**Kick-off: powered right hand for forearm prostheses**

Limb-fitting centres want an adult right hand that they can bolt to a forearm socket made for one wearer. Their patients can now either pinch or grasp, and they tire of holding a grip. We plan 26 hands a year.

**Use**
- A powered, multi-finger hand with two grips: a fingertip pinch and a full grasp. Uneven objects must bear on all four fingers.
- The wearer has one command signal, so the hand must tell which grip is wanted.
- Squeeze: 53 N with four fingers. Pinch: 20 N.
- Carry a 4.5 kg cylinder across the fingers. Survive 90 N pulling the curled fingers open.
- Close empty within 2.5 s.
- Hold a grip with the supply off, and let the other hand release it.
- About 300 grasps a day, in sweat and damp under a glove that the centre supplies.

**Limits**
- Mass 570 g.
- Palm 95 mm wide without the thumb; 235 mm from wrist to straight fingertip.
- Nothing may reach behind the wrist face, because some wearers have a long stump.
- Fingertips may shake sideways by 1 mm in total.
- Supply 12 V, 35 W at most, from a worn battery. The forearm lead has three cores: supply, return and command.

**Forearm socket (fixed)**
- Oval end, 56 × 49 mm.
- Four M3 screws on a 40 mm circle, at 60, 150, 240 and 330 degrees from the thumb side toward the back, reaching 4 mm into the hand.
- A 31 mm spigot, 1.2 mm high, and a 3 mm dowel 19 mm from the centre on the palm side.

**Cost**
Works cost €4,000 a hand, with tooling written off over three years.

We are a small precision workshop with milling, turning, sheet cutting, printing, welding and assembly. Outside suppliers offer casting, forging, moulding, gear cutting, springs, heat treatment, plating and electronics.

# The design

### What the load asks of a finger

The 4.5 kg cylinder weighs 44 N, so each finger carries 11 N. At 44 mm from the knuckle that is 0.49 N m. I pull each finger by a pin 10.2 mm from its knuckle. On the middle finger the pull has a lever of 6.7 mm when straight, 10.2 mm at 60 degrees and 7.8 mm when shut. Straight is worst: 0.49 / 0.0067 = 73 N. The little finger's lever is shorter, 5.4 mm, so the four rods take about 300 N.

The 53 N squeeze asks more. I estimate 400 N in total, and design the drive for 450 N in the grasp.

### The choices that set the layout

| Question | Taken | Rejected | Why it loses |
|---|---|---|---|
| Motors | one, 22 × 50 mm, 79 g | one a finger | four weigh 316 g of the 570 g allowed, and side by side take 88 of the 95 mm allowed |
| Holding | worm gear | brake | a brake adds mass and needs power for every release |
| Sharing | floating rockers | one common bar | a bar stops all fingers at the first contact |
| Thumb | cam on the finger crank | second motor | more mass, cost and wiring |
| Finger joints | crossed links | cords | cords stretch and need resetting |

The motor lies along the palm, above its worm. The drive runs from 3.4 mm above the wrist face to 94 mm, below the index knuckle at 115 mm. None of it goes behind the wrist.

### Holding a grip without current

The worm is single-start, module 1, on a 12 mm pitch diameter. Its lead angle is 4.8 degrees. I assume 40% efficiency, which implies a friction angle near 7 degrees, so the wheel cannot drive the worm.

The reduction is 24 × 28 = 672. At the 1.5 A limit the motor gives 24 mN m, and the crank gets 0.024 × 24 × 0.8 × 28 × 0.4 = 5.2 N m. Pulling 450 N with a 7.5 mm throw needs about 3.9 N m at the worst angle. The controller lowers the current as the crank's lever shortens, to protect the levers: it holds the pull to 450 N in the grasp and to 600 N in the pinch.

At 5.2 N m the tooth force is 5.2 / 0.014 = 371 N. This is also the worm's thrust, both ways. The 607 bearing drawn is too small for it: of its static rating near 950 N, makers allow a quarter, about 240 N, as pure thrust. A thrust bearing for each way must be added, the room for both to be worked out. A 685 floats at the foot. A knurled wheel below it lets the other hand unwind the grip.

### One crank, two grips

With the hand open, the crank stands almost at its dead point. Turning it either way closes the fingers, so its direction is free to choose the grip.

- **Pinch:** a cam on the crank pin brings the thumb in by 45 degrees of crank, when the rods have moved under 3 of their 14 mm. A constant radius then locks it there.
- **Grasp:** the cam falls away and a spring takes the thumb aside, up to 70 degrees, until it meets the object.

Rubber-covered force sensors choose the direction: fingertips call the pinch, first segments the grasp. A potentiometer on the crankshaft tells the controller where it is.

### Letting four fingers stop at different places

The crank pulls a master rocker. Its ends pull two pair rockers, and these pull four rods. Near level, each rod gets 450 / 4 = 113 N. With the master fully tilted, an inner rod can see about 200 N.

The pair rockers have slots longer than the rods' travel needs, so no pin jams at a slot's end when a finger is blocked. A tilted slot still pushes a rod sideways, and the guide bush takes that. Each rod stops on its own guide bush.

The price is in the pinch: it presses only after ring and little finger have curled to their stops.

These stops also take half the pull, and fingertips move 12 times as far as their rods. At 450 N the pinch would have 2 × 113 / 12 = 19 N before friction, too little. I therefore allow it 600 N, which is what 5.2 N m gives at the worst angle, and get 2 × 150 / 12 = 25 N. The levers bear that once; fatigue at their eyes and slots is still to be worked out:

- **Master rocker:** 300 N on a 21 mm arm, over a section of 29 mm³ at the pivot, makes 217 MPa.
- **Pair rocker:** with the master fully tilted it carries 360 N. Its lower rail, 2.4 mm high along a 12.9 mm slot, bends with 360 × 12.9 / 8 = 580 N mm. That is 302 MPa, and about 80 MPa of tension comes on top. Spring-hard 301 yields near 900 MPa.
- **Conrod:** at most 5.2 / 0.0075 = 693 N on 5.9 mm² at its small eye, or 117 MPa, which hard bronze strip bears.
- **Long link:** an inner rod sees up to 267 N, and its fingertip 22 N. The link then pushes with 22 × 39 / 3.1 = 277 N, under half its buckling load.

### Fingers and thumb

In each finger a long link couples the middle joint to the knuckle, and a short one couples the end joint to the middle. Under the 90 N load, 22.5 N acts 13 mm beyond a middle joint. At the long link's shortest lever, 3.1 mm, it pushes with about 94 N. The 49 mm link buckles at about 610 N (π²EI/L², 1.5 × 2.8 mm section). By the squeeze's ratio, the master rocker sees about 400 × 90 / 53 = 680 N, beyond the 600 N worked above.

Side shake decides the joints. Each bush fills the width between milled seats, with 0.04 mm of end play. With 0.012 to 0.018 mm on the pins, the middle fingertip moves 0.5 to 0.7 mm in all.

The thumb is one rigid piece on an upright 4 mm axle. A 53 N load at its tip, 83 mm out, gives 4.4 N m. Bushes 34.6 mm apart turn that into 127 N each, or about 150 N with the direct share.

### Making 26 a year

Cost settles the castings. Ring, middle and index share one first segment, all four fingers share one tip, and two middle segments serve four fingers. Wax dies suit these numbers; steel die-casting tools would be spread over only 78 hands.

| Pieces | Material | Process and what it asks |
|---|---|---|
| Palm, cover, thumb, finger segments | aluminium A356 | investment casting; hollows open for the die, seats milled, holes reamed in jigs, painted |
| Frame, gear housing, motor flange, brackets, wrist plate, hand wheel | aluminium 7075-T6 | milling, with rounded inside corners; the hand wheel turned |
| Rods; thumb yoke and its guide | 7075-T6, hard anodised | turning; milling |
| Links, rockers | stainless spring steel 301 | laser cutting; flat outlines, reamed holes |
| Bushes, conrod, worm wheel | phosphor bronze | turning; laser; hobbing |
| Worm; crankshaft and studs | steel 42CrMo4; the latter nickel-plated | turning, with milling for the crank |
| Cam, roller | stainless 420, hardened | milling; turning |
| Springs | stainless 304 | coiling |
| Pads; fingertips and lead bush | NBR rubber | laser cutting; moulding |
| Control board | FR4 | made and soldered by an electronics supplier |

Gearmotor, ball bearings, dowels, sensors, potentiometer, clips, spacers and screws are bought.

### Leads through moving joints

Two sleeved 0.8 mm leads run inside each finger, close to the joint pins, where bending changes their length least. Cross pins guide them. A bow in the first segment and a loop behind the frame hold the slack. One board behind the frame takes all leads.

A connector in the wrist plate would need room for its plug in the socket. The forearm lead therefore enters at the little finger's side, 25 mm above the wrist face, through a rubber bush between palm and cover. The bush is glued into the palm and slit toward the back, so the lead goes in with its plug on. The closed cover holds the slit shut, and the 3.6 mm bore grips a 4 mm sheath; a lead of another size needs another bore. Grip and seal are to be tested.

### Built in the open

Inside the palm nobody could press the linkage pins. I therefore build motor, gears, rockers and fingers on one frame, and run them there. Thumb and yoke go into the palm first. The frame then drops onto two spigots and is screwed down. Wrist plate, board, lead bush and back cover follow. For service, six screws free the cover.

### Check against the brief

| Target | Verdict |
|---|---|
| Socket interface, three cores | met: oval 56 × 49 mm; M3 threads 4.5 mm deep on 40 mm; recess 31 mm, 1.4 mm deep; 3 mm dowel hole at 19 mm; three cores wired |
| Two grips from one command; uneven objects | provided by touch sensors, cam and rockers; to be tested |
| Palm 95 mm | met, 85.5 mm |
| Length 235 mm | met, 210.5 mm at most |
| Nothing behind the wrist | met: the wrist plate is the rearmost piece, and the forearm lead enters at the hand's side and plugs into the board |
| 570 g | missed: about 649 g estimated; to lose 79 g and the weight of the thrust bearings and the conrod's spring still to be added, palm, back cover and thumb must be printed in fibre-filled nylon, with saving and strength to be worked out |
| Squeeze 53 N | to be tested; estimate 400 N, but friction of a fifth would leave 360 of the 450 N, so the grasp's limit must rise to 500 N |
| Pinch 20 N | to be tested; estimate 25 N at 600 N of pull, of which friction may take a fifth, leaving no margin: a higher limit must be worked out |
| 4.5 kg cylinder | to be tested; 300 N worked at the master rocker |
| 90 N pulling fingers open | to be tested, once levers, crank and worm teeth are worked for 680 N |
| Closing in 2.5 s | to be tested; 143 degrees at the idle speed of 63 degrees/s takes 2.3 s; the loaded speed is to be worked out |
| Hold and release without power | to be tested, the release with the gearhead's drag and through the glove |
| 35 W | met: the motor is held to 12 V × 1.5 A = 18 W |
| Side shake 1 mm | 0.7 mm by calculation for new joints with exact bores; each 0.01 mm of bore tolerance or wear adds 0.3 mm, so a bore limit must be set and wear tested |
| 300 grasps a day, damp | to be tested |
| €4,000 | not costed, which must be done before release; one motor, shared castings and flat links serve it |

Weak spots, all still open:
- The metal castings and the complete drive in the palm cost the mass target.
- The locked worm gives the fingers no breakaway, so a knock goes into the linkage. If a link breaks, the load falls: the conrod must get a preloaded spring that yields above the controller's limit, its room and mass to be worked out. The model below has neither this, nor the thrust bearings, nor the nylon parts named in the table, and all three hold up its release.
- The joints are open and rely on the glove against dirt. The worm is bare steel under grease. It must become stainless, and the centres must say how tight their glove is.
- With a finger straight, its return spring pushes with only about 1.2 N (0.25 N/mm × 4.9 mm), so fingers may open unevenly. Stiffer springs must be worked out.

design.py (build123d, millimetres) builds the pieces and their assembly, and ends with product, the parts list, where each made piece names the folder of its shop programs. Its other words: bodies: what moves as one, the first standing still; joins: how the copies of a body hold; joints: a tree, each at 0 in the pose drawn; stops: copies that meet at the end of a range; loops: pins that close a linkage; couples: gears, screws, belts and cables; followers: pushed along until they touch; springs: their two ends; cables: drawn only; order: each copy with the way it comes from, and how far; show: about six seconds of the product at work; stands: false if it is held, hung or bolted down; mounted: what a wall, door or bench holds; part_of: the larger machine; yearly: how many are made in a year; spec: the ratings, loads, sizes and flows of such a product; drives: what moves each axis; tools: tool points with their payload. Part 1 of 3:

FILE: design.py
"""The Belgrade prosthetic hand: a right hand that stands on its wrist, the palm toward -y, the thumb at +x.

One gearmotor turns a crank through a worm. The crank draws a master rocker, this two pair rockers, and these
the four finger rods, so a finger that meets something stops while the others go on, through their whole stroke.
From the open hand the crank closes the fingers whichever way it turns. One way a cam brings the thumb in first and
locks it (the pinch); the other way a spring takes the thumb aside, until it lies on the work (the fist). The pinch
presses once ring and little finger have curled to their stops. Drive, linkage and fingers are built and tried on
one frame, which then goes into the palm.
"""

import math
from bisect import bisect
from functools import cache
from itertools import accumulate

from build123d import *


# ---- Fingers. In a segment z runs toward the tip and y toward the back; polar places are (radius, degrees from z toward the palm).
FINGERS = ("little", "ring", "middle", "index")
FINGER_PITCH = 21
ROD_OFFSET = 3  # drive link and rod lie beside the finger's middle plane
ROD_X = {f: (k - 1.5) * FINGER_PITCH for k, f in enumerate(FINGERS)}
FINGER_X = {f: x - ROD_OFFSET for f, x in ROD_X.items()}
KNUCKLE_Y = -8
KNUCKLE_Z = dict(little=103.5, ring=111.5, middle=115, index=115)
FIRST, LITTLE_FIRST = 49, 36.5  # lengths of the segments, from joint to joint
MIDDLE, SHORT_MIDDLE = 26, 23
TIP = 20.5
LENGTHS = dict(little=(LITTLE_FIRST, SHORT_MIDDLE), ring=(FIRST, MIDDLE), middle=(FIRST, MIDDLE), index=(FIRST, SHORT_MIDDLE))
DRIVE_LINK = dict(little=15.8, ring=23.4, middle=27, index=27)
BENT_BACK, STRAIGHT, CURLED = 6, 8, 94  # lean of the first segment from upright: at the middle joint's stop, with the finger straight, and in the fist
MIDDLE_BEND, END_BEND = 90, 60  # the most that the two outer joints bend
ANCHOR_AT = (5.2, 138)  # long link, on the knuckle bracket
LONG_AT = (5, -140)  # long link, on the middle segment
SHORT_AT = (4.2, 15)  # short link, on the first segment's tongues
TIP_AT = (5, 45)  # short link, on the tip
DRIVE_AT = (10.2, 45)  # drive link, on the first segment
JOINT_PIN, DRIVE_PIN, LINK_PIN = 3, 2.5, 2
ROOT_KEEPER, MIDDLE_KEEPER_Y, TIP_KEEPER = (5.8, 4.5), 5, (0.1, 6.8)  # cross pins that guide the leads: y, z
FAR_TIE = (6.2, -11)  # a cross pin that ties a first segment's cheeks, from its middle joint
LEAD_D = 0.8
BUSH_D, KNUCKLE_FLANGE = 4, 4.6
PLAY, TIGHT, RING_TIGHT = 0.05, 0.02, 0.008  # of a running fit, of a pin's press fit, and of a ball bearing's seats
JOINT_SEAT, DRIVE_SEAT, LINK_SEAT = JOINT_PIN - TIGHT, DRIVE_PIN - TIGHT, LINK_PIN - 0.012  # reamed under size, for m6 pins
JOINT_PLAY, SIDE_PLAY = 0.02, 0.04  # of a joint's bush on its pin, and between its milled seats: a fingertip has 0.5 of side play
ROOT_DOME, MIDDLE_BALL, TIP_BALL = 10.5, 7.8, 7
JOINT_GAP = 0.35
RIM_BACK = 1.7  # a socket's rim ends this far short of its joint's axis
CHEEK = 6.5  # half the room between a first segment's cheeks
SLOT, TONGUE, FORK = 1, 3, 3.25  # half widths: link slot, over both tongues, fork that takes them
SEAT, SEAT_CUTTER, KNUCKLE_CUTTER = 0.4, 2, 3  # a seat for the bush's end is milled so deep into each cast cheek, with these cutters
BRIDGE = (1.3, -1.2)  # behind this corner a middle segment's ball is solid, round the long link's pin
BOSS, NOSE = 3.2, 1.9  # radii of a tongue round its joint and round the short link's pin
DRIVE_BOSS = 2.9  # radius of the boss that carries the drive pin, right beside its link
WEB_TOP = 0.25  # y to which the webs beside the tongues rise
SENSOR_D, SENSOR_TAIL, SENSOR_LENGTH, SENSOR_T = 7.6, 6.35, 15.8, 0.3  # force-sensing resistor of type 400 Short
PAD_T, FIRST_PAD_Y = 1.5, -9.9  # a first segment's pad, and the floor of its pocket
PULP_TILT, PULP_FLAT, PULP_SENSOR = 43, 9.6, 13.2  # a tip's whole pulp is rubber, on a flat: degrees, and from the joint out to the flat and along it
TAB_HOLE, TAB_SINK, TAB_BACK = 1.6, 5, 10.3  # for a sensor's lead and solder joints, so far behind its head
LINK_T, LINK_EYE, LINK_WIDTH, LINK_BOW, SHORT_BOW = 1.5, 1.9, 2.8, 0.6, 0.8
BRACKET_T, BRACKET_FRONT, BRACKET_BACK, BRACKET_DEPTH, BRACKET_SCREW = 5, 5.6, 3.5, 22.5, 19.5  # from the knuckle's axis
BRACKET_X, BRACKET_HOLE = -SLOT - BRACKET_T / 2, 5  # the hole lightens it


# Rows of a segment: z, half width, palm side, back side, fullness (2 is an ellipse).
def first_rows(length):
    return [(0, 9.2, -11.5, 10.5, 2.5), (9, 9.2, -11.8, 10.2, 2.6), (length - 14, 9, -10.5, 9.3, 2.25), (length - 1, 9, -9.1, 9, 2)]


def middle_rows(length):
    return [(0, MIDDLE_BALL, -MIDDLE_BALL, MIDDLE_BALL, 2), (6, 8.1, -8.3, 8.2, 2.1), (length / 2 + 1, 8.3, -8.7, 8.4, 2.15), (length - 1, 8.2, -8.2, 8.2, 2)]


TIP_ROWS = [(0, TIP_BALL, -TIP_BALL, TIP_BALL, 2), (4.5, 7.5, -7.8, 7.3, 2.15), (9, 7.7, -7.9, 7.3, 2.35), (13, 7.6, -5.7, 7.2, 2.55),
            (16.5, 7.2, -2.4, 7, 2.9), (18.7, 6.5, 0.2, 6.8, 2.9), (20, 5.2, 2.4, 6.4, 2.6), (TIP, 3.4, 3.9, 5.7, 2.2)]

# ---- Thumb
THUMB_AT = (16, -31.5, 55.5)  # middle of the root, on the upright axis
THUMB_POSE, THUMB_SWING = 2, 70  # degrees from straight ahead in the pinch, with its tip midway between index and middle finger, and from there aside
ROOT_RADIUS, ROOT_HALF, ROOT_FULL, ROOT_FLAT = 15.8, 20.5, 2.25, 18.5
RECESS_GAP, RECESS_FLARE = 0.7, 60  # the recess opens so many degrees toward the thumb side, for the swing
AXLE_D, AXLE_LENGTH, AXLE_FOOT = 4, 50, 28.6  # its foot stands under the lower lug, where it can be prised up
LUG_LENGTH, LOWER_LUG_TOP = 6, THUMB_AT[2] - ROOT_FLAT - 0.7 * RECESS_GAP  # the axle is pressed into this lug, and slides into the upper one
THUMB_PIN, THUMB_PIN_LENGTH, THUMB_BOSS, THUMB_BOSS_Z = 4, 12, 7.8, (-13.3, -6.3)  # the yoke moves a pin that hangs from a boss in the root
THUMB_LEVER, LEVER_ANGLE = 9.5, 60  # from the axle to that pin, and its degrees from x in the pinch
FORK_ROOM = [(-2, 4.6), (2.6, 4.6), (5, 1.6)]  # behind this line the root's floor is cut away for the yoke's fork
THUMB_SIDE_HOLE = (2, (-48.5, 36), 3.5)  # in each side, at the bend: diameter, y and z, depth
# Rows of the thumb: y and z from the middle of the root, degrees above level, half width, half depth.
THUMB_ROWS = [(-3, -3, 24, 14, 14.2), (-14, 2.5, 32, 12.8, 12.6), (-27, 12, 42, 10.8, 10.6), (-38, 23, 48, 9.8, 9.4), (-47, 33.5, 60, 10.2, 9.8),
              (-50.5, 43, 74, 10.2, 9.8), (-53, 51, 78, 9.7, 8.8), (-55, 55.8, 80, 8.9, 6.6), (-56.5, 59, 80, 7.4, 4.1), (-57.1, 60, 80, 5, 2)]
NAIL_WIDTH, NAIL_FROM, NAIL_RISE = 12, 45, 0.4
ROOT_HOLLOW, ROOT_MOUTH = (13.6, 16, 14), 4  # radius, height over and under the middle; y where its mouth flares
ARM_HOLLOW = [(0, 0.8, 12.8, 14), (-14, 2, 11.2, 12.5), (-24, 5.7, 9.2, 8.6), (-33, 10.5, 5.8, 3.4)]  # y, z, half width, half height
ARM_BORE, ARM_BORE_DEPTH, ARM_BORE_AT, ARM_BORE_TILT, ARM_BORE_TURN = 11, 55, (-4.2, 0, -3.5), 35, 6  # drilled past the boss and up the arm, to lighten it

# ---- Palm and back cover, which part at y = 0. Rows: z, then the outline from the little finger's side to the thumb's.
WALL, COVER_WALL = 1.4, 1.2
WRIST_OVAL, WRIST_T = (28, 24.5), 3
PALM_ROWS = [
    (WRIST_T, (-28, 0), (-27, -7), (-23, -14), (-17, -19.5), (-9, -23.2), (0, -24.5), (9, -23.2), (17, -19.5), (23, -14), (27, -7), (28, 0)),
    (12, (-29, 0), (-28, -7), (-24, -14.5), (-17, -20), (-9, -23.5), (0, -25), (9, -24), (17, -21), (24, -15), (28, -7), (29, 0)),
    (22, (-32, 0), (-31.5, -8), (-28, -17), (-21, -24), (-11, -26.5), (-2, -27), (9, -31), (19, -29), (27, -20), (31, -9), (31.5, 0)),
    (34, (-38, 0), (-37.5, -9), (-33, -19), (-24, -27), (-13, -28), (-5, -30), (5, -39), (20, -40), (32, -27), (37, -12), (37.5, 0)),
    (46, (-42, 0), (-41.5, -9), (-37, -20), (-27, -26), (-15, -26), (-7.5, -29), (1.5, -38.5), (20, -45), (34, -31), (38.5, -13), (39, 0)),
    (60, (-45, 0), (-44.5, -8), (-40, -18), (-29, -23), (-16, -23), (-8, -26), (1, -36), (20, -42), (34, -29), (38.5, -13), (39, 0)),
    (76, (-46, 0), (-45.5, -8), (-42, -16), (-31, -20), (-17, -21), (-5, -22.5), (6, -31), (19, -36), (33, -27), (38.5, -13), (39, 0)),
    (88, (-46, 0), (-46, -8), (-44, -16), (-32, -20), (-18, -21.5), (-5, -22.5), (7, -24), (21, -25), (35, -21.5), (39.2, -12), (39.5, 0)),
    (102, (-46, 0), (-46, -8), (-44.5, -16), (-33, -20.5), (-18, -23), (-5, -24), (7, -24.5), (22, -24), (36.5, -19.5), (39.5, -11), (39.5, 0)),
    (128, (-46, 0), (-46, -8), (-44.3, -15), (-33, -19), (-18, -22), (-5, -23), (7, -23.5), (22, -23), (36.5, -19), (39.5, -11), (39.5, 0)),
]
BACK_ROWS = [  # the back of the hand
    (WRIST_T, (-28, 0), (-26, 9), (-20, 17), (-11, 22.5), (0, 24.5), (11, 22.5), (20, 17), (26, 9), (28, 0)),
    (12, (-29, 0), (-26.5, 9), (-21, 18), (-11, 23.5), (0, 25), (11, 23.5), (21, 18), (27, 9), (29, 0)),
    (22, (-32, 0), (-29, 8), (-22, 17.5), (-11, 23), (1, 24.5), (13, 23), (23, 18), (29.5, 9), (31.5, 0)),
    (34, (-38, 0), (-34, 6), (-25, 15.5), (-12, 21), (2, 23), (15, 22), (27, 17), (35, 8), (37.5, 0)),
    (46, (-42, 0), (-38.5, 7), (-28, 14.5), (-13, 19), (3, 21), (17, 20.5), (28, 16), (36.5, 8), (39, 0)),
    (60, (-45, 0), (-41.5, 6.5), (-30, 13), (-14, 17.5), (3, 19.5), (17, 19.5), (29, 15), (36.5, 8), (39, 0)),
    (76, (-46, 0), (-42, 5.5), (-31, 12), (-14, 16.5), (3, 18.5), (17, 18.9), (29, 15), (37, 7.5), (39, 0)),
    (93, (-46, 0), (-42, 5.3), (-31, 10.5), (-14, 14.5), (3, 17.3), (17, 18.9), (29, 14.8), (37, 7.2), (39.5, 0)),
    (107, (-46, 0), (-42, 4.2), (-31, 7), (-14, 9.5), (3, 11), (17, 11), (29, 9.3), (37.5, 5.6), (39.5, 0)),
    (128, (-46, 0), (-42, 3.5), (-31, 5), (-14, 5), (3, 5), (17, 5), (29, 5), (37, 3.5), (39.5, 0)),
]
CROWN = [(-52, 107.5), (-44, 109.5), (-34, 111.5), (-24, 114), (-14, 119.5), (-3, 120.5), (7, 123), (18, 122), (28, 123), (37, 119), (46, 113)]  # x, z of the knuckles' rim
CROWN_DROP = [(3, -0.5), (-3, 0.5), (-9.5, 3.5), (-15, 10.5), (-21, 17.5), (-30, 24), (-55, 32)]  # y, fall of that rim toward the palm
SOCKET_HALF, SOCKET_BACK, SOCKET_ROUND = 9.7, 11.2, 6.5
SOCKET_FLOORS = (15.5, 11), (14, 11.9)  # depth under the knuckle, at the front and at the back: in the cover, and in the palm
SOCKET_FLOOR = 14.7  # the room ends this far under each knuckle
CREASE, CREASE_D = [(-38, -21, 69.9), (-31, -21.8, 70.4), (-25, -22.2, 72), (-18, -23.4, 76)], 4  # a shallow line in the palm: the path of a ball, and its diameter
HEEL_SCREWS = [(-28, 43.5), (-14.5, 46), (-20, 33)]  # x, z
HEEL_DOWEL = (-32.8, 45.5)
GUIDE_FOOT = (13.5, 18)  # the yoke guide's fourth screw, from inside
GUIDE_SCREW = (-25.5, 65)  # from the palm side into the frame's guide bar
FRAME_SCREWS, SPIGOT, SPIGOT_HEIGHT = [(-4.5, 65.5), (-22.5, 15.5)], 4.5, 1.2  # from inside, each through a spigot of the palm that locates the frame
POST_D, BRACKET_PAD = 5.4, (5.6, 8, 0.8)  # the palm's posts; width, length and height of the pad under a bracket
COVER_SCREWS = [(-24.7, 90.8), (17.5, 101.5), (-38.5, 56), (30.5, 26.5)]  # x, z
COVER_SEAT = 4  # y under those screws' heads
HEAD_ROOM, PAD_BOSS = 5, 7.6  # counterbore for an M2.5 head, and the boss behind it
WRIST_SCREW_Z, LUG_TOP, LUG_WIDTH, LUG_T, LUG_THREAD = 7, 10.5, 7, 4.5, 6.3
WRIST_LUGS = [(195, 25.5), (330, 24.8), (150, 24.5), (60, 23.1)]  # degrees round the wrist and distance of the lug's face
COVER_BRACE = (105, 22.2)  # a third seat, with no lug, stiffens the cover's rim between its two screws
LUG_WALL = 2.1  # from a lug's face to its screw's head
ENTRY_AT, ENTRY_BOSS = (-28.5, 25), 5  # the forearm lead's bush, at the parting: x of its flange's seat, and z; half the width of the boss round it
ENTRY_BUSH = (3.6, 6.4, 6, 9, 1.2)  # bore, for a 4 mm sheath, outside, length, flange, its thickness
SOCKET_BOLTS, SOCKET_THREAD, SOCKET_BOSS, SOCKET_BOSS_TOP = 40, 4.5, 6, 7  # circle of four blind M3 for the forearm socket
SOCKET_PILOT, SOCKET_DOWEL = (31, 1.4), (3, (0, -19))  # a recess centres the socket, and a dowel hole lets it go on one way only

# ---- Linkage. The levers lie in one plane, and their places are (x, z). All of it is inside the palm
PLANE_Y = -10.5
CRANK_AT, CRANK_THROW, CRANK_POSE = (-2, 20.5), 7.5, 106  # degrees from the open hand toward the pinch
PINCH_END, FIST_END = 143, -130  # the same stroke of the rods, down to their stops; a pinch stalls on the thumb before that
CONROD, RADIUS_LINK, RADIUS_PIVOT, RADIUS_T, PIVOT_PIN = 17.5, 30, (-30, 38.5), 2.5, 4
MASTER_RISE, MASTER_POSE, MASTER_T, LEVER_T, MASTER_PIN = 12.3, 4.8, 1.5, 2, 5
MASTER_FLOAT, ROD_FLOAT = (7.2, 16.9), 4.5  # a pair rocker's slots outlast the rods' stroke, so they never pull a rod sideways
ROD_LENGTH, ROD_D, HEAD_D, HEAD_OVER = 37, 5, 5.6, 2.4
ROD_COLLAR, ROD_STOP = (7.6, 3, 3.8), (6.2, 4.8)  # under a rod's pin: the spring's collar, and the step that lands on the guide bush when the finger is shut
GUIDE_Z, GUIDE_HALF, GUIDE_FRONT, GUIDE_TOP = (62, 69), 36, -14.5, 76.1  # the frame's guide bar, and the top of its bushes
GUIDE_SEAT, GUIDE_FLANGE = 6, (7.8, 0.8)
SPRING_D, SPRING_WIRE, SPRING_COILS, SPRING_FREE = 7.6, 0.5, 6, 26

# ---- Frame
FRAME_Y, RIB_Y, RIB_WIDTH = (KNUCKLE_Y + BRACKET_BACK, -1.5), -6.5, 2  # its plate, and the ribs that hold each bracket between them
SEAT_TOP = SOCKET_FLOOR + 0.3  # it ends so far under each knuckle
LID_X, LID_POCKET = 9.3, (6.5, 15.5, 1.4)  # where its lid over the worm wheel ends; radii and depth of a pocket in that
MOTOR_WINDOW, MOTOR_NOTCH = (8.8, 27.2, -5.9), (GUIDE_Z[0] - 3, GUIDE_Z[1] + 3)  # x from and to, y, and z from and to, of the notch for the motor
BLEND, SINK = 2.6, 5.8  # radius of milled inside corners, and the countersink for M2.5
BOARD_X, BOARD_Z, BOARD_T, SPACER = (-31, 4), (50, 85), 1.6, 3
BOARD_SCREWS, BOARD_SCREW_Z, FRAME_THREAD = (-19, 0.5), 65.5, 7.5

# ---- Worm stage
MODULE, WHEEL_TEETH, WHEEL_FACE, WORM_PITCH_D, BACKLASH = 1, 28, 7, 12, 0.1
WHEEL_OUTSIDE, HOB_RADIUS = 31.3, 7  # the teeth are throated; a hob larger than the worm keeps the bearing off their ends
WHEEL_WEB, WHEEL_HOLE = (5.3, 11.3, 2), 4.5  # radii and thickness of the web, and six holes in it
WORM_LEAD = math.pi * MODULE
LEAD_ANGLE = math.degrees(math.atan(MODULE / WORM_PITCH_D))  # 4.8 degrees: the worm locks the grip
WORM_AT = WORM_X, WORM_Y = CRANK_AT[0] + (MODULE * WHEEL_TEETH + WORM_PITCH_D) / 2, 5.5
WORM_THREAD, WORM_FOOT, WORM_TOP = (14.5, 26.5), 3.4, 40.8
LOWER_BEARING, UPPER_BEARING = (5, 11, 5, 7), (7, 19, 6, 33)  # 685, which floats, and 607, which takes the thrust both ways: bore, outside, width, z of the underside
HAND_WHEEL = (18.5, 3.2)  # on the worm's foot, in a notch of the cover: rolled with a thumb, it lets go of the grip without power
WHEEL_ROOM, WORM_ROOM, RING_D = 31.9, 14.6, 34.2
COLUMN = [(7, 7), (12.6, 8.5), (31.5, 10.8)]  # the housing round the worm: z from which on it has each radius
HOUSING_BACK, HOUSING_TOP, HOUSING_POST, HOUSING_THREAD = 11, 40, 5, 6.5
HOUSING_SCREWS, HOUSING_DOWELS = [(0, 45.5), (-11, 37.6), (-19.5, 28.7)], [(0, 40), (-21.1, 23.2)]
FLANGE_T, FLANGE_EARS, FLANGE_EAR = 2, (13.6, 155), 2.7  # the motor's flange: radius and degrees of its two screws, and the ears round them
SHAFT_D, SHAFT_HEX, REAR_D, ARM_T, ARM_WIDTH, CRANK_PIN, CRANK_KEY = 8, 7, 6, 3, 9.2, 8, (7, 4.5, 1.9)
MOTOR_D, MOTOR_LENGTH, MOTOR_BOLTS, MOTOR_PILOT, MOTOR_SHAFT, MOTOR_FLAT, MOTOR_REACH = 22, 50, 17, (12, 1), 4, 1.5, 7
POT_D, POT_T, POT_SCREWS, POT_EAR = 16, 4, 20, 0.8  # the potentiometer on the crankshaft's end, which has the motor shaft's section

# ---- Thumb drive
CAM_Y, CAM_T, CAM_DWELL, CAM_NOSE, DWELL = -14.1, 2.5, 12.5, 2.5, (45, 160)  # the thumb stands still in the pinch between these angles of the crank
ROLLER_D, ROLLER_RISE, ROLLER_PIN = 8, 5, 5  # the roller runs so far above the crank's axis
YOKE_GUIDE_Y, YOKE_GUIDE_T, YOKE_GUIDE_BOSS, STUD_RECESS = -16.7, 2.5, 1.5, (5.8, 0.9)
YOKE_T, YOKE_FORK_T, YOKE_STUDS, YOKE_PRONG, YOKE_PLAY = 3, 6, 22, 3.7, 0.03
FORK_PLAY, FORK_SCREW = 0.2, (3, 4)  # a set screw in the outer prong takes the play out of the fork
THUMB_SPRING_AT, THUMB_SPRING_Y, HOOK_HOLE = (-14, 33), -22, 1.6  # its stud on the guide
THUMB_SPRING_D, THUMB_SPRING_WIRE, THUMB_SPRING_COILS, THUMB_SPRING_FREE = 5.4, 0.6, 13, 15.2


# ---------------------------------------------------------------- Shapes
def polar(place, turned=0):
    """(y, z) of a polar place on a segment that is bent by so many degrees."""
    radius, angle = place
    return (-radius * math.sin(math.radians(angle + turned)), radius * math.cos(math.radians(angle + turned)))


def plus(*points):
    return tuple(map(sum, zip(*points)))


def turned(point, angle):
    c, s = math.cos(math.radians(angle)), math.sin(math.radians(angle))
    return (point[0] * c - point[1] * s, point[0] * s + point[1] * c)


def evenly(rows, count):
    """Rows at even steps, on curves that pass through the given ones and never overshoot them."""
    steps = [max(abs(v - u) for u, v in zip(a, b)) for a, b in zip(rows, rows[1:])]
    rates = [[(v - u) / h for u, v in zip(a, b)] for a, b, h in zip(rows, rows[1:], steps)]
    slopes = [rates[0], *([2 * p * q / (p + q) if p * q > 0 else 0 for p, q in zip(a, b)] for a, b in zip(rates, rates[1:])), rates[-1]]
    run, out = [0, *accumulate(steps)], []
    for i in range(count):
        s = run[-1] * i / (count - 1)
        k = min(bisect(run, s), len(steps)) - 1
        t, h = (s - run[k]) / steps[k], steps[k]
        out.append([(1 + 2 * t) * (1 - t) ** 2 * a + t * (1 - t) ** 2 * h * p + t * t * (3 - 2 * t) * b + t * t * (t - 1) * h * q
                    for a, b, p, q in zip(rows[k], rows[k + 1], slopes[k], slopes[k + 1])])
    return out


def oval(plane, half_x, half_y, full):
    """A closed outline between ellipse and rectangle; its seam lies on the palm side, off the middle."""
    points = []
    for k in range(16):
        c, s = math.cos(math.radians(22.5 * k - 67.5)), math.sin(math.radians(22.5 * k - 67.5))
        r = (abs(c) ** full + abs(s) ** full) ** (-1 / full)
        points.append(plane.from_local_coords((half_x * r * c, half_y * r * s, 0)))
    return Wire([Edge.make_spline(points, periodic=True, parameters=list(range(17)))])


def segment_skin(rows, dome):
    """A finger segment's outside, with a domed root of that depth behind its joint."""
    _, half, palm, back, full = rows[0]
    root = [(-dome * math.cos(t), half * math.sin(t), palm * math.sin(t), back * math.sin(t), full) for t in map(math.radians, (8, 18, 30, 42, 54, 66, 78))]
    return Solid.make_loft([oval(Plane((0, (y0 + y1) / 2, z), (1, 0, 0), (0, 0, 1)), w, (y1 - y0) / 2, n) for z, w, y0, y1, n in evenly(root + rows, 26)])


def slab(profile, x0, x1):
    """A (y, z) sketch drawn out across the hand from x0 to x1."""
    return Compound([Solid.extrude(Plane.YZ.offset(x0) * face, (x1 - x0, 0, 0)) for face in profile.faces()])


def outline(*points):
    return Face(Wire.make_polygon([(*p, 0) for p in points]))


def oblong(x0, x1, y0, y1):
    return outline((x0, y0), (x1, y0), (x1, y1), (x0, y1))


def disc(at, radius):
    return Face(Wire.make_circle(radius, Plane(at)))


def blended(*shapes, radius=BLEND):
    """The shapes as one, with its inside corners rounded for the cutter."""
    with BuildSketch() as side:
        for shape in shapes:
            add(shape)
        offset(amount=radius)
        offset(amount=-radius)
    return side.sketch


def upright(profile, y0, y1):
    """An (x, z) sketch drawn out through the hand from y0 to y1."""
    return Compound([Solid.extrude(Plane.XZ.offset(-y0) * face, (0, y1 - y0, 0)) for face in profile.faces()])


def block(x0, x1, y0, y1, z0, z1):
    return Solid.make_box(x1 - x0, y1 - y0, z1 - z0, Plane((x0, y0, z0)))


def rod(d, start, way, length):
    return Solid.make_cylinder(d / 2, length, Plane(start, z_dir=way))


def drilled(d, start, way, depth):
    """A blind hole that ends in the drill's point; the depth is that of its full diameter."""
    return rod(d, start, way, depth).fuse(Solid.make_cone(d / 2, 0, 0.3 * d, Plane(Vector(start) + Vector(way) * depth, z_dir=way)))


def countersunk(d, across, start, way, depth):
    """A hole with a 90 degree countersink or lead-in at its start."""
    return rod(d, start, way, depth).fuse(Solid.make_cone(across / 2, d / 2, (across - d) / 2, Plane(start, z_dir=way)))


def cross_hole(d, at, reach=12):
    return rod(d, (-reach, *at), (1, 0, 0), 2 * reach)


def socket(length, ball, bend, cutback):
    """What a segment gives up at its far end: the next one's ball, and room for it to bend."""
    radius = ball + JOINT_GAP
    with BuildPart() as room:
        with BuildSketch(Plane.XZ):
            with BuildLine():
                CenterArc((0, 0), radius, -90, 85)
                Polyline((radius * math.cos(math.radians(5)), -radius * math.sin(math.radians(5))), (radius + 1.3, 16), (0, 16), (0, -radius))
            make_face()
        revolve(axis=Axis.Z)
    rim = outline((20, -RIM_BACK), (-1, -RIM_BACK), (-21, -RIM_BACK - 20 * math.tan(math.radians(cutback))), (-21, 20), (20, 20))
    return [Pos(0, 0, length) * Rot(bend, 0, 0) * Rot(0, 0, -90) * room.part, Pos(0, 0, length) * slab(rim, -20, 20)]


def first_pad(length):
    """Where a first segment's sensor lies: under its head, y toward the tip."""
    return Plane((0, FIRST_PAD_Y, length / 2 + 4.4), (1, 0, 0), (0, -1, 0))


PULP = Rot(-PULP_TILT, 0, 0)  # from the axes in which a tip's pulp faces -y and its fork opens toward -z


def tip_pad():
    return Plane(PULP * Location(Plane((0, -PULP_FLAT, PULP_SENSOR), (1, 0, 0), (0, -1, 0))))


def sensor_outline(grow=0):
    """The round head and the short tail, which ends in the solder tabs."""
    tail = SENSOR_LENGTH - SENSOR_D / 2 + grow
    with BuildSketch() as plan:
        Circle(SENSOR_D / 2 + grow)
        Rectangle(SENSOR_TAIL + 2 * grow, tail, align=(Align.CENTER, Align.MAX))
    return plan.sketch.face()


def tab_hole(pad, depth):
    return pad * countersunk(TAB_HOLE, TAB_SINK, (0, -TAB_BACK, 0), (0, 0, -1), depth)


def seat(half, cutter, ends, floor):
    """What the mill takes between two cheeks: its outline, in x and along the segment, and the level of its floor beyond the pin."""
    with BuildSketch() as plan:
        add(oblong(-half - SEAT, half + SEAT, *ends))
        fillet(vertices(), cutter / 2 + 0.05)
    return plan.sketch, floor


def first_seats():
    return [seat(CHEEK, KNUCKLE_CUTTER, (-14, (KNUCKLE_FLANGE + KNUCKLE_CUTTER) / 2), KNUCKLE_FLANGE / 2 + 0.1)]


def middle_seats():
    """The second stops short of the metal round the long link's pin."""
    end = (BUSH_D + SEAT_CUTTER) / 2
    return [seat(FORK, SEAT_CUTTER, (-11, end), BRIDGE[0]), seat(FORK, SEAT_CUTTER, (-end + 0.6, end), BUSH_D / 2 + 0.1)]


def tip_seats():
    end = (BUSH_D + SEAT_CUTTER) / 2
    return [seat(FORK, SEAT_CUTTER, (-end, end), BUSH_D / 2 + 0.1)]


def first_bore(end):
    """The hollow of a first segment, open at its root and, for bracket and drive link, toward the palm."""
    with BuildPart() as bore:
        for z, palm, back, corner in ((-30, -9.1, 7.9, 4.8), (14, -8.9, 7.9, 4.8), (end - 11, -8.2, 7.6, 6.2), (end, -8.2, 7.6, 6.2)):
            with BuildSketch(Plane.XY.offset(z)):
                with Locations((0, (palm + back) / 2)):
                    RectangleRounded(2 * CHEEK, back - palm, corner)
        loft(ruled=True)
        add(block(-CHEEK, CHEEK, -20, 4.5, -30, 10.6))
        gusset = outline((-10.2, end - 19), (WEB_TOP, end - 9.5), (-10.2, end - 9.5))  # ties each tongue to its cheek
        add([slab(gusset, *span) for span in ((-10, -SLOT - 1), (SLOT + 1, 10))], mode=Mode.SUBTRACT)
        (y, z), beside = polar(DRIVE_AT), ROD_OFFSET + LINK_T / 2 + 0.15
        with BuildSketch(Plane.YZ.offset(beside)):
            Polygon((-21, z - DRIVE_BOSS), (y + DRIVE_BOSS, z - DRIVE_BOSS), (y + DRIVE_BOSS, end - 11), (-21, end - 11), align=None)
            fillet(vertices().group_by(Axis.X)[-1].sort_by(Axis.Y)[0], DRIVE_BOSS)
        extrude(amount=6, mode=Mode.SUBTRACT)
    return bore.part


def first_tongues(length):
    """Two ribs that rise from the palm-side wall and carry the middle joint and the short link's pin."""
    nose = polar(SHORT_AT)
    with BuildSketch() as side:
        Polygon((-9.1, -18), (BRIDGE[0] - 0.3, -8.9), (BRIDGE[0] - 0.3, 0), plus(nose, (NOSE, 0)), plus(nose, polar((NOSE, 65))), (-8.5, -8), align=None)
        Circle(BOSS)
        with Locations(nose):
            Circle(NOSE)
    return [Pos(0, 0, length) * slab(side.sketch, *span) for span in ((-TONGUE, -SLOT), (SLOT, TONGUE))]


@cache
def first_casting(length):
    with BuildPart() as part:
        add(segment_skin(first_rows(length), ROOT_DOME))
        add(socket(length, MIDDLE_BALL, MIDDLE_BEND, 38), mode=Mode.SUBTRACT)
        add(first_bore(length), mode=Mode.SUBTRACT)
        add(first_tongues(length))
        add(first_pad_pocket(length), mode=Mode.SUBTRACT)
    return part.part


def first_pad_pocket(length):
    return first_pad(length) * Solid.extrude(sensor_outline(0.2), (0, 0, 15))


def first_holes(length):
    """Cross holes of a first segment: diameter and (y, z)."""
    return [(JOINT_SEAT, (0, 0)), (DRIVE_SEAT, polar(DRIVE_AT)), (BUSH_D, (0, length)), (LINK_SEAT, plus((0, length), polar(SHORT_AT))), (LINK_SEAT, ROOT_KEEPER),
            (LINK_SEAT, plus((0, length), FAR_TIE))]


def first_segment(length):
    with BuildPart() as part:
        add(first_casting(length))
        add([upright(plan, -20, floor) for plan, floor in first_seats()], mode=Mode.SUBTRACT)
        add([cross_hole(d, at) for d, at in first_holes(length)], mode=Mode.SUBTRACT)
        add(first_pad(length) * rod(TAB_SINK / 2, (0, -TAB_BACK, 1), (0, 0, -1), 4), mode=Mode.SUBTRACT)
    return part.part


def make_first_segment():
    return first_segment(FIRST)


def make_little_first_segment():
    return first_segment(LITTLE_FIRST)


def middle_fork(length):
    roof = 6.1
    with BuildSketch() as side:
        Circle(BOSS + 0.25)
        Polygon((-30, -12), (BRIDGE[0], -12), BRIDGE, (roof, BRIDGE[1]), (roof, length - 10), (-30, length - 10), align=None)
    return slab(side.sketch, -FORK, FORK).fuse(block(-SLOT, SLOT, -30, 10, -12, BRIDGE[1]), block(-SLOT, SLOT, -30, 5.6, 5, length + 5),
                                               block(-SLOT, SLOT, -30, roof + 1, length / 2 - 4, length / 2 + 4)).clean()


def middle_tongue(length):
    """It carries the end joint."""
    with BuildSketch() as side:
        with Locations((0, length)):
            Circle(BOSS)
            Rectangle(2 * BOSS, 9, align=(Align.CENTER, Align.MAX))
    return slab(side.sketch, -TONGUE, TONGUE)


@cache
def middle_casting(length):
    with BuildPart() as part:
        add(segment_skin(middle_rows(length), MIDDLE_BALL))
        add(socket(length, TIP_BALL, END_BEND, 25), mode=Mode.SUBTRACT)
        add(middle_tongue(length))
        add(middle_fork(length), mode=Mode.SUBTRACT)
    return part.part


def middle_holes(length):
    return [(JOINT_SEAT, (0, 0)), (LINK_SEAT, polar(LONG_AT)), (BUSH_D, (0, length)), (LINK_SEAT, (MIDDLE_KEEPER_Y, length / 2))]


def middle_segment(length):
    with BuildPart() as part:
        add(middle_casting(length))
        add([upright(plan, -20, floor) for plan, floor in middle_seats()], mode=Mode.SUBTRACT)
        add([cross_hole(d, at) for d, at in middle_holes(length)], mode=Mode.SUBTRACT)
    return part.part


def make_middle_segment():
    return middle_segment(MIDDLE)


def make_short_middle_segment():
    return middle_segment(SHORT_MIDDLE)


def tip_fork():
    """Room for the tongue through its whole swing, and the slot for the short link."""
    room, eye, palmward = BOSS + 0.25, LINK_EYE + 0.3, polar((30, 180 - END_BEND - 2))
    edge = polar((room, 90 - END_BEND - 2))
    with BuildSketch() as fork:
        Circle(room)
        Polygon((room, 0), edge, plus(edge, palmward), (room, -30), align=None)
    link = polar(TIP_AT)
    with BuildSketch() as link_slot:
        add(slot(link, plus(link, palmward), 2 * eye))
        Polygon(plus(link, polar((eye, -PULP_TILT - 45))), link, plus(link, palmward), (0, -20), (0, 0), align=None)
    return slab(fork.sketch, -FORK, FORK).fuse(slab(link_slot.sketch, -SLOT, SLOT)).clean()


def pulp_side():
    return PULP * block(-20, 20, -30, -PULP_FLAT, -20, 40)


@cache
def tip_blank():
    return segment_skin(TIP_ROWS, TIP_BALL) - pulp_side()


TIP_HOLES, TIP_TAB_DEPTH = [(JOINT_SEAT, (0, 0)), (LINK_SEAT, polar(TIP_AT)), (LINK_SEAT, TIP_KEEPER)], PULP_FLAT + 0.6


def make_tip_segment():
    with BuildPart() as part:
        add(tip_blank())
        add(tip_fork(), mode=Mode.SUBTRACT)
        add([PULP * Pos(0, 0, floor) * Solid.extrude(plan.face(), (0, 0, -15)) for plan, floor in tip_seats()], mode=Mode.SUBTRACT)
        add([cross_hole(d, at) for d, at in TIP_HOLES], mode=Mode.SUBTRACT)
        add(tab_hole(tip_pad(), TIP_TAB_DEPTH), mode=Mode.SUBTRACT)
    return part.part


def make_pulp():
    """The fingertip's rubber, on z = 0: it is bonded to the flat all round the sensor, and bears on the sensor's face."""
    with BuildPart() as part:
        add(tip_pad().to_local_coords(segment_skin(TIP_ROWS, TIP_BALL)))
        split(bisect_by=Plane.XY)
        extrude(sensor_outline(0.1), SENSOR_T, dir=(0, 0, 1), mode=Mode.SUBTRACT)
    return part.part


def root_outline(grow):
    """Half the section of the thumb's root, grown by a gap: points from the flat underside to the top."""
    radius, half = ROOT_RADIUS + grow, ROOT_HALF + grow
    low = -(ROOT_FLAT + 0.7 * grow)
    points = [(radius * (1 - (-low / half) ** ROOT_FULL) ** (1 / ROOT_FULL), low)]
    for angle in (-48, -32, -16, 0, 16, 32, 48, 62, 76):
        c, s = math.cos(math.radians(angle)), math.sin(math.radians(angle))
        r = (c ** ROOT_FULL + abs(s) ** ROOT_FULL) ** (-1 / ROOT_FULL)
        points.append((radius * r * c, half * r * s))
    return points


def root_section(grow):
    points = root_outline(grow)
    with BuildSketch() as section:
        with BuildLine():
            Spline(*points)
            Polyline(points[-1], (0, points[-1][1]), (0, points[0][1]), points[0])
        make_face()
    return section.sketch.face()


def root_body(grow):
    return Rot(0, 0, 100) * Solid.revolve(Plane.XZ * root_section(grow), 360, Axis.Z)


def thumb_arm():
    planes = [(Plane((0, y, z), (1, 0, 0), (0, *polar((1, 90 - rise)))), w, h) for y, z, rise, w, h in evenly(THUMB_ROWS, 30)]
    return Solid.make_loft([oval(plane, w, h, 2.2) for plane, w, h in planes])


def root_hollow():
    """Open at the back of the root, where the palm hides it, and running on into the arm."""
    radius, over, under = ROOT_HOLLOW
    with BuildSketch() as section:
        Polygon((0, -under), (radius, -under), (radius, over), (0, over), align=None)
        fillet(vertices().group_by(Axis.X)[-1].sort_by(Axis.Y)[-1], 11)
        fillet(vertices().group_by(Axis.X)[-1].sort_by(Axis.Y)[0], 9)
    half = Plane.XZ * section.sketch.face()
    front = Solid.revolve(Rot(0, 0, 180) * half, 180, Axis.Z)
    arm = Solid.make_loft([oval(Plane((0, y, z), (1, 0, 0), (0, -1, 0)), w, h, 2) for y, z, w, h in ARM_HOLLOW], ruled=True)
    mouth = Solid.extrude(Pos(0, 0, 1.5 - under) * outline((2 - radius, ROOT_MOUTH - 2), (radius - 2, ROOT_MOUTH - 2), (radius + 5, ROOT_MOUTH + 5), (radius + 5, 45),
                                                           (-radius - 5, 45), (-radius - 5, ROOT_MOUTH + 5)), (0, 0, over + under - 3))
    hollow = front.fuse(*(Solid.extrude(s, (0, 45, 0)) for s in (half, Rot(0, 0, 180) * half))).clean()
    hollow = hollow.fuse(arm, mouth, block(-radius, radius, ROOT_MOUTH + 6, 45, -ROOT_HALF, ROOT_HALF))
    fork = Pos(0, 0, -ROOT_HALF) * outline(*FORK_ROOM, (radius + 5, FORK_ROOM[-1][1]), (radius + 5, 45), (FORK_ROOM[0][0], 45))
    under_boss, beside_boss = (Solid.extrude(fork, (0, 0, ROOT_HALF + z)) for z in (THUMB_BOSS_Z[0], sum(THUMB_BOSS_Z) / 2))
    return hollow.fuse(beside_boss).cut(thumb_boss(-20, -ROOT_HALF)).fuse(under_boss)


THUMB_PIN_AT = turned((THUMB_LEVER, 0), LEVER_ANGLE - THUMB_POSE)


def thumb_boss(front, low):
    """It carries the pin, and runs forward to that y and down to that z."""
    return Solid.extrude(Pos(0, 0, low) * slot(THUMB_PIN_AT, (THUMB_PIN_AT[0], front), THUMB_BOSS).face(), (0, 0, THUMB_BOSS_Z[1] - low))


ARM_BORE_WAY = Vector(0, *polar((1, 90 - ARM_BORE_TILT))).rotate(Axis.Z, ARM_BORE_TURN)
ARM_BORE_FROM, ARM_BORE_REACH = Vector(ARM_BORE_AT) - ARM_BORE_WAY * 20, ARM_BORE_DEPTH + 20


def thumb_nail():
    with BuildPart() as nail:
        with BuildSketch(Plane.XZ.offset(-THUMB_ROWS[-3][0] + 1)):
            with Locations((0, NAIL_FROM + 15)):
                SlotOverall(30, NAIL_WIDTH, rotation=90)
            with Locations((0, THUMB_ROWS[-2][1] - 1.5)):
                Rectangle(20, 30, align=(Align.CENTER, Align.MIN), mode=Mode.SUBTRACT)
        extrude(amount=25)
        add(Pos(0, -NAIL_RISE, 0) * thumb_arm(), mode=Mode.INTERSECT)
    return nail.part


@cache
def thumb_skin():
    with BuildPart() as part:
        for form in (root_body(0), thumb_arm(), thumb_nail(), thumb_boss(0, THUMB_BOSS_Z[0])):
            add(form)
    return part.part


def thumb_side_holes():
    """Diameter, mouth, way and depth."""
    d, at, depth = THUMB_SIDE_HOLE
    return [(d, (side * (THUMB_ROWS[4][3] + 1), *at), (-side, 0, 0), depth) for side in (-1, 1)]


def make_thumb():
    with BuildPart() as part:
        add(thumb_skin())
        add(root_hollow(), mode=Mode.SUBTRACT)
        add(drilled(ARM_BORE, ARM_BORE_FROM, ARM_BORE_WAY, ARM_BORE_REACH), mode=Mode.SUBTRACT)
        Cylinder(BUSHES["Thumb bush"][1] / 2, 2 * ROOT_HALF + 4, mode=Mode.SUBTRACT)
        add(rod(THUMB_PIN - TIGHT, (*THUMB_PIN_AT, -ROOT_FLAT), (0, 0, 1), THUMB_PIN_LENGTH + 1), mode=Mode.SUBTRACT)
        add([drilled(*each) for each in thumb_side_holes()], mode=Mode.SUBTRACT)
    return part.part


def half_body(rows, wall=0):
    """The palm's or the cover's outside; with a wall, the room in it, which runs 1 past the parting and the wrist."""
    side = math.copysign(1, rows[0][2][1])
    grid = evenly([(z, *(v for p in points for v in p)) for z, *points in [(-7, *rows[0][1:]), *rows]], 46)
    grid = [[Vector(row[k], row[k + 1], row[0]) for k in range(1, len(row), 2)] for row in grid]
    last, sections = len(grid[0]) - 1, []
    for j, row in enumerate(grid):
        points = []
        for k, point in enumerate(row):
            along = (row[k + 1] - point).normalized() + (point - row[k - 1]).normalized() if 0 < k < last else Vector(0, side if k == 0 else -side, 0)
            inward = Vector(along.Y * side, -along.X * side, 0).normalized()
            up = grid[min(j + 1, len(grid) - 1)][k] - grid[max(j - 1, 0)][k]
            points.append(point + inward * wall * math.hypot(1, up.dot(inward) / up.Z))
        reach = [(points[1] - points[0]).length, (points[-1] - points[-2]).length]
        curve = Edge.make_spline(points, [Vector(0, side * reach[0], 0), Vector(0, -side * reach[1], 0)], parameters=list(range(last + 1)), scale=False)
        corners = [points[-1], *([points[-1] - Vector(0, side, 0), points[0] - Vector(0, side, 0)] if wall else []), points[0]]
        sections.append(Wire([curve, *(Edge.make_line(a, b) for a, b in zip(corners, corners[1:]))]))
    return Solid.make_loft(sections).split(Plane.XY.offset(WRIST_T - (wall > 0)), Keep.TOP)


def above_crown(drops):
    sections = []
    for x, z in evenly(CROWN, 21):
        points = [Vector(x, y, z - drop) for y, drop in drops]
        corners = [points[-1], Vector(x, points[-1].Y, 150), Vector(x, points[0].Y, 150), points[0]]
        sections.append(Wire([Edge.make_spline(points), *(Edge.make_line(a, b) for a, b in zip(corners, corners[1:]))]))
    return Solid.make_loft(sections)


def knuckle_socket(finger, back=SOCKET_BACK, floor=SOCKET_FLOORS[0]):
    """Open upward and toward the palm, for the first segment's whole swing. In the palm it runs straight on to the back, where the fingers go in."""
    with BuildPart() as room:
        with BuildSketch(Plane.YZ):
            Polygon((back, 30), (-40, 30), (-40, -floor[0]), (back, -floor[1]), align=None)
            fillet(vertices().group_by(Axis.X)[-1].sort_by(Axis.Y)[0], 11)
        extrude(amount=SOCKET_HALF, both=True)
        sides = [e for e in room.edges() if abs(abs(e.center().X) - SOCKET_HALF) < 0.01 and e.center().Z < 29 and e.center().Y > -39]
        fillet(sides, SOCKET_ROUND)
    return Pos(FINGER_X[finger], KNUCKLE_Y, KNUCKLE_Z[finger]) * room.part


def thumb_recess():
    """The root with its gap, drawn out toward the palm and flared for the thumb's swing."""
    section, points = Plane.XZ * root_section(RECESS_GAP), root_outline(RECESS_GAP)
    inner, outer = (Solid.extrude(s, (0, -40, 0)) for s in (Rot(0, 0, 180) * section, section))
    between = Solid.extrude(Pos(0, 0, points[0][1]) * outline((0, 0), (0, -40), turned((0, -40), RECESS_FLARE)), (0, 0, points[-1][1] - points[0][1]))
    return Pos(THUMB_AT) * Solid.revolve(section, 180, Axis.Z).fuse(inner, between, Rot(0, 0, RECESS_FLARE) * outer).clean()


def over_room():
    """The room's ceiling, which steps with the knuckles."""
    edges = [-60, *(FINGER_X[f] + SOCKET_HALF + 1.8 for f in FINGERS[:-1]), 60]
    steps = [p for f, a, b in zip(FINGERS, edges, edges[1:]) for p in ((a, KNUCKLE_Z[f] - SOCKET_FLOOR), (b, KNUCKLE_Z[f] - SOCKET_FLOOR))]
    return Solid.extrude(Plane.XZ.offset(-40) * outline(*dict.fromkeys(steps), (60, 140), (-60, 140)), (0, -100, 0)).clean()


def lug_plane(angle, distance):
    """On a wrist lug's face, at its screw; z points out."""
    way = Vector(math.cos(math.radians(angle)), math.sin(math.radians(angle)))
    return Plane(way * distance + Vector(0, 0, WRIST_SCREW_Z), (-way.Y, way.X, 0), way)


def lug_seat(angle, distance):
    return lug_plane(angle, distance) * block(-12, 12, -10, LUG_TOP - WRIST_SCREW_Z + 0.5, 0, 10)


def wrist_screw_hole(angle, distance):
    with BuildPart() as hole:
        with BuildSketch(Plane.XZ):
            Polygon((0, -1), (1.1, -1), (1.1, LUG_WALL - 1.1), (4.2, LUG_WALL + 2), (0, LUG_WALL + 2), align=None)
        revolve(axis=Axis.Z)
    return lug_plane(angle, distance) * hole.part


HEEL_Y, BRACKET_Y = YOKE_GUIDE_Y - YOKE_GUIDE_T, KNUCKLE_Y - BRACKET_FRONT
BRACKET_SCREWS = [(FINGER_X[f] + BRACKET_X, KNUCKLE_Z[f] - BRACKET_SCREW) for f in FINGERS]
SPIGOTS = list(zip(FRAME_SCREWS, (GUIDE_FRONT, FRAME_Y[0])))  # place, and y of the face round it


def palm_screws():
    """Screws from the palm side: x, z, y of the face that they draw against, and y under their heads."""
    return [*((*at, HEEL_Y, HEEL_Y - 2.5) for at in HEEL_SCREWS), (*GUIDE_SCREW, GUIDE_FRONT, GUIDE_FRONT - 3.5), *((*at, BRACKET_Y, BRACKET_Y - 1.5) for at in BRACKET_SCREWS)]


def palm_pads():
    """What the frame, the brackets and the yoke guide lie on, all milled in one set-up: outline and y."""
    width, length, _ = BRACKET_PAD
    return [*((disc((x, z), PAD_BOSS / 2), face) for x, z, face, _ in palm_screws()[:4]), (disc(GUIDE_FOOT, POST_D / 2), HEEL_Y),
            *((disc(at, PAD_BOSS / 2 - 0.5), face) for at, face in SPIGOTS),
            *((oblong(x - width / 2, x + width / 2, z - 3, z - 3 + length), BRACKET_Y) for x, z in BRACKET_SCREWS)]


def entry_boss(y0, y1):
    """Left standing in the room, it gives the lead's bush a flat seat."""
    x, z = ENTRY_AT
    return block(-50, x, y0, y1, z - ENTRY_BOSS, z + ENTRY_BOSS)


def entry_seat():
    """The hole for the lead's bush, half in the palm and half in the cover."""
    return rod(ENTRY_BUSH[1], (ENTRY_AT[0] + 1, 0, ENTRY_AT[1]), (-1, 0, 0), 20)


def palm_crease(d):
    path = Edge.make_spline([Vector(at) for at in CREASE])
    return Solid.sweep(Face(Wire.make_circle(d / 2, Plane(path @ 0, Vector(0, 0, 1) - (path % 0) * (path % 0).Z, path % 0))), path)


@cache
def palm_forms(stock=0):
    """The palm's outside, what is cut from it outside, the thumb's recess, and the room, with bosses left standing in it.
    In the casting the pads have stock on them."""
    outside = [above_crown(CROWN_DROP), palm_crease(CREASE_D), entry_seat(), *(knuckle_socket(f, 30, SOCKET_FLOORS[1]) for f in FINGERS), *(rod(HEAD_ROOM, (x, seat, z), (0, -1, 0), 50) for x, z, _, seat in palm_screws())]
    tx, ty, tz = THUMB_AT
    with BuildPart() as room:
        add(half_body(PALM_ROWS, WALL))
        add(over_room(), mode=Mode.SUBTRACT)
        add(palm_crease(CREASE_D + 2 * WALL), mode=Mode.SUBTRACT)
        for x, z in BRACKET_SCREWS:
            add(block(x - 3.6, x + 3.6, -50, BRACKET_Y - BRACKET_PAD[2], z - 3.8, z + 7), mode=Mode.SUBTRACT)
        add(rod(POST_D, (HEEL_DOWEL[0], HEEL_Y - 0.5, HEEL_DOWEL[1]), (0, -1, 0), 40), mode=Mode.SUBTRACT)
        for z0, z1 in ((LOWER_LUG_TOP - LUG_LENGTH, LOWER_LUG_TOP + 0.5), (tz, tz + ROOT_HALF + 9)):  # lugs for the thumb's axle
            add([rod(9, (tx, ty, z0), (0, 0, 1), z1 - z0), block(tx - 4.5, tx + 4.5, -60, ty, z0, z1)], mode=Mode.SUBTRACT)
        add([rod(POST_D, (x, 2, z), (0, -1, 0), 50) for x, z in COVER_SCREWS], mode=Mode.SUBTRACT)
        add(entry_boss(-50, 2), mode=Mode.SUBTRACT)
        add([lug_seat(*lug) for lug in WRIST_LUGS[:2]], mode=Mode.SUBTRACT)
        for f in FINGERS:  # windows in the sockets' floors
            x, z = FINGER_X[f], KNUCKLE_Z[f]
            add([block(x - CHEEK, x + 7.3, BRACKET_Y - BRACKET_PAD[2], 1, z - SOCKET_FLOOR - 0.5, z - 5), block(x + 0.2, x + 7.3, KNUCKLE_Y - 10.5, 1, z - SOCKET_FLOOR - 0.5, z - 5)])
        for pad, face in palm_pads():
            add(upright(pad, -50, face + stock), mode=Mode.SUBTRACT)
        add([rod(SPIGOT + 2 * stock, (x, face, z), (0, 1, 0), SPIGOT_HEIGHT + stock) for (x, z), face in SPIGOTS], mode=Mode.SUBTRACT)
    return half_body(PALM_ROWS), outside, thumb_recess(), room.part

def palm_holes():
    """Drilled holes: diameter, mouth, way, depth and kind."""
    front, back, down = (0, 1, 0), (0, -1, 0), (0, 0, -1)
    return [*((2.7, (x, seat, z), front, face - seat + 0.2, "through") for x, z, face, seat in palm_screws()),
            (JOINT_PIN + 0.02, (HEEL_DOWEL[0], HEEL_Y, HEEL_DOWEL[1]), back, 9, "reamed"),
            *((2.5, (x, face + SPIGOT_HEIGHT, z), back, 7.8, "tapped") for (x, z), face in SPIGOTS),
            (2.5, (GUIDE_FOOT[0], HEEL_Y, GUIDE_FOOT[1]), back, 5.1, "tapped"),
            *((2.5, (x, 0, z), back, 6.5, "tapped") for x, z in COVER_SCREWS),
            (AXLE_D + TIGHT, (*THUMB_AT[:2], AXLE_FOOT + 55), down, 12, "reamed"), (AXLE_D - TIGHT, (*THUMB_AT[:2], LOWER_LUG_TOP), down, LUG_LENGTH + 2.1, "reamed"),
            (2.5, (-47, KNUCKLE_Y, KNUCKLE_Z["little"]), (1, 0, 0), 3.2, "through")]  # in line with the little finger's pin


def make_palm():
    skin, outside, recess, room = palm_forms()
    with BuildPart() as part:
        add(skin)
        for form in (room, *outside, recess):
            add(form, mode=Mode.SUBTRACT)
        add([drilled(d, at, way, depth) for d, at, way, depth, _ in palm_holes()], mode=Mode.SUBTRACT)
        add([wrist_screw_hole(*lug) for lug in WRIST_LUGS[:2]], mode=Mode.SUBTRACT)
    return part.part


@cache
def cover_forms():
    """The cover's outside, what is cut from it outside, and the room."""
    crown = above_crown([(30, 2), (-2, -0.1)])
    outside = [crown, entry_seat(), *(rod(HEAD_ROOM, (x, COVER_SEAT, z), (0, 1, 0), 40) for x, z in COVER_SCREWS)]
    with BuildPart() as room:
        add(half_body(BACK_ROWS, COVER_WALL))
        add(Pos(0, 0, -2) * crown, mode=Mode.SUBTRACT)
        add([rod(PAD_BOSS, (x, -2, z), (0, 1, 0), 40) for x, z in COVER_SCREWS], mode=Mode.SUBTRACT)
        add(entry_boss(-2, 50), mode=Mode.SUBTRACT)
        add([lug_seat(*lug) for lug in (*WRIST_LUGS[2:], COVER_BRACE)], mode=Mode.SUBTRACT)
    radius, top = HAND_WHEEL[0] / 2 + 0.5, WORM_FOOT + HAND_WHEEL[1] + 0.5
    notch = Solid.extrude(slot(WORM_AT, plus(WORM_AT, (0, -20)), 2 * radius).face(), (0, 0, top))  # for the hand wheel
    return half_body(BACK_ROWS), outside, [room.part, notch.fuse(block(WORM_X, 40, -5, WORM_Y + radius - 1, 0, top)).clean(), *map(knuckle_socket, FINGERS)]


@cache
def cover_casting():
    skin, outside, inside = cover_forms()
    with BuildPart() as part:
        add(skin)
        for form in (*inside, *outside):
            add(form, mode=Mode.SUBTRACT)
    return part.part


def make_back_cover():
    with BuildPart() as part:
        add(cover_casting())
        add([rod(2.7, (x, -1, z), (0, 1, 0), COVER_SEAT + 2) for x, z in COVER_SCREWS], mode=Mode.SUBTRACT)
        add([wrist_screw_hole(*lug) for lug in WRIST_LUGS[2:]], mode=Mode.SUBTRACT)
    return part.part


def solve(gap, low, high):
    for _ in range(60):
        middle = (low + high) / 2
        low, high = (middle, high) if gap(middle) * gap(low) > 0 else (low, middle)
    return low


def crank_pin_at(angle):
    return plus(CRANK_AT, turned((0, CRANK_THROW), -angle))


def heading(a, b):
    return math.degrees(math.atan2(b[1] - a[1], b[0] - a[0]))


def radius_angle(crank):
    return solve(lambda a: math.dist(plus(RADIUS_PIVOT, turned((RADIUS_LINK, 0), a)), crank_pin_at(crank)) - CONROD, -15, 15)


def long_link_length(first):
    return math.dist(polar(ANCHOR_AT), plus(polar((first, 0), STRAIGHT), polar(LONG_AT, STRAIGHT)))


def short_link_length(middle):
    return math.dist(polar(SHORT_AT), plus((0, middle), polar(TIP_AT)))


def bends(finger, lean):
    """Knuckle, middle and end joint, as the two crossed links couple them."""
    first, middle = LENGTHS[finger]
    second = solve(lambda a: math.dist(polar(ANCHOR_AT), plus(polar((first, 0), lean), polar(LONG_AT, lean + a))) - long_link_length(first), -15, 125)
    third = solve(lambda a: math.dist(polar(SHORT_AT), plus(polar((middle, 0), second), polar(TIP_AT, second + a))) - short_link_length(middle), -20, 100)
    return lean, second, third


def rod_top(finger, lean):
    y, z = plus((KNUCKLE_Y, KNUCKLE_Z[finger]), polar(DRIVE_AT, lean))
    return z - math.sqrt(DRIVE_LINK[finger] ** 2 - (y - PLANE_Y) ** 2)


MASTER_AT = plus(RADIUS_PIVOT, turned((RADIUS_LINK, 0), radius_angle(CRANK_POSE)))
PAIRS = dict(outer=("little", "ring", -1), pinch=("index", "middle", 1))  # a pair rocker's hinged finger, its slotted one, and its side
PAIR_AT = {p: plus(MASTER_AT, turned((side * FINGER_PITCH, MASTER_RISE), MASTER_POSE)) for p, (_, _, side) in PAIRS.items()}
FORK_Z = {f: PAIR_AT[p][1] for p, pair in PAIRS.items() for f in pair[:2]}  # of the pin in a rod's lower end
POSE = {f: bends(f, solve(lambda a: rod_top(f, a) - FORK_Z[f] - ROD_LENGTH, 0, 110)) for f in FINGERS}
SPRING_SEAT = GUIDE_Z[1] + GUIDE_FLANGE[1]
SPRING_FITTED = {p: PAIR_AT[p][1] + ROD_LENGTH - ROD_COLLAR[2] - SPRING_SEAT for p in PAIRS}
MASTER_Y = PLANE_Y + LEVER_T / 2 + 0.1  # inner face of the rear master plate
RADIUS_Y = FRAME_Y[0] - 0.2  # rear face of the radius link
YOKE_FORK_X, YOKE_ASIDE_X = (THUMB_AT[0] + turned((THUMB_LEVER, 0), LEVER_ANGLE + swing)[0] for swing in (0, THUMB_SWING))
YOKE_Y, YOKE_TRAVEL = HEEL_Y - PLAY, YOKE_FORK_X - YOKE_ASIDE_X
ROLLER_AT = plus(CRANK_AT, (math.sqrt((CAM_DWELL + ROLLER_D / 2) ** 2 - ROLLER_RISE ** 2), ROLLER_RISE))  # in the pinch, as all of the yoke
YOKE_STUD_AT = plus(ROLLER_AT, (-YOKE_STUDS, 0))
YOKE_EDGE = YOKE_FORK_X - THUMB_PIN / 2 - YOKE_PRONG  # where the thumb's spring is hooked in
THUMB_SPRING_FROM = THUMB_SPRING_AT[0] + 1.85  # beside the stud's head
THUMB_SPRING_FITTED = YOKE_EDGE - 0.1 - THUMB_SPRING_FROM


def segment_place(finger, k):
    place = Pos(FINGER_X[finger], KNUCKLE_Y, KNUCKLE_Z[finger]) * Rot(POSE[finger][0], 0, 0)
    for length, bend in zip(LENGTHS[finger][:k], POSE[finger][1:]):
        place = place * Pos(0, 0, length) * Rot(bend, 0, 0)
    return place


def on_segment(finger, k, y, z, x=0):
    return (segment_place(finger, k) * Pos(x, y, z)).position


def finger_pins(finger):
    """Where each pin crosses the finger's middle plane."""
    first, middle = LENGTHS[finger]
    knuckle = on_segment(finger, 0, 0, 0)
    return dict(knuckle=knuckle, anchor=knuckle + Vector(0, *polar(ANCHOR_AT)), drive=on_segment(finger, 0, *polar(DRIVE_AT)),
                middle=on_segment(finger, 0, 0, first), short=on_segment(finger, 0, *plus((0, first), polar(SHORT_AT))),
                long=on_segment(finger, 1, *polar(LONG_AT)), end=on_segment(finger, 1, 0, middle), tip=on_segment(finger, 2, *polar(TIP_AT)),
                rod=Vector(FINGER_X[finger], PLANE_Y, FORK_Z[finger] + ROD_LENGTH))
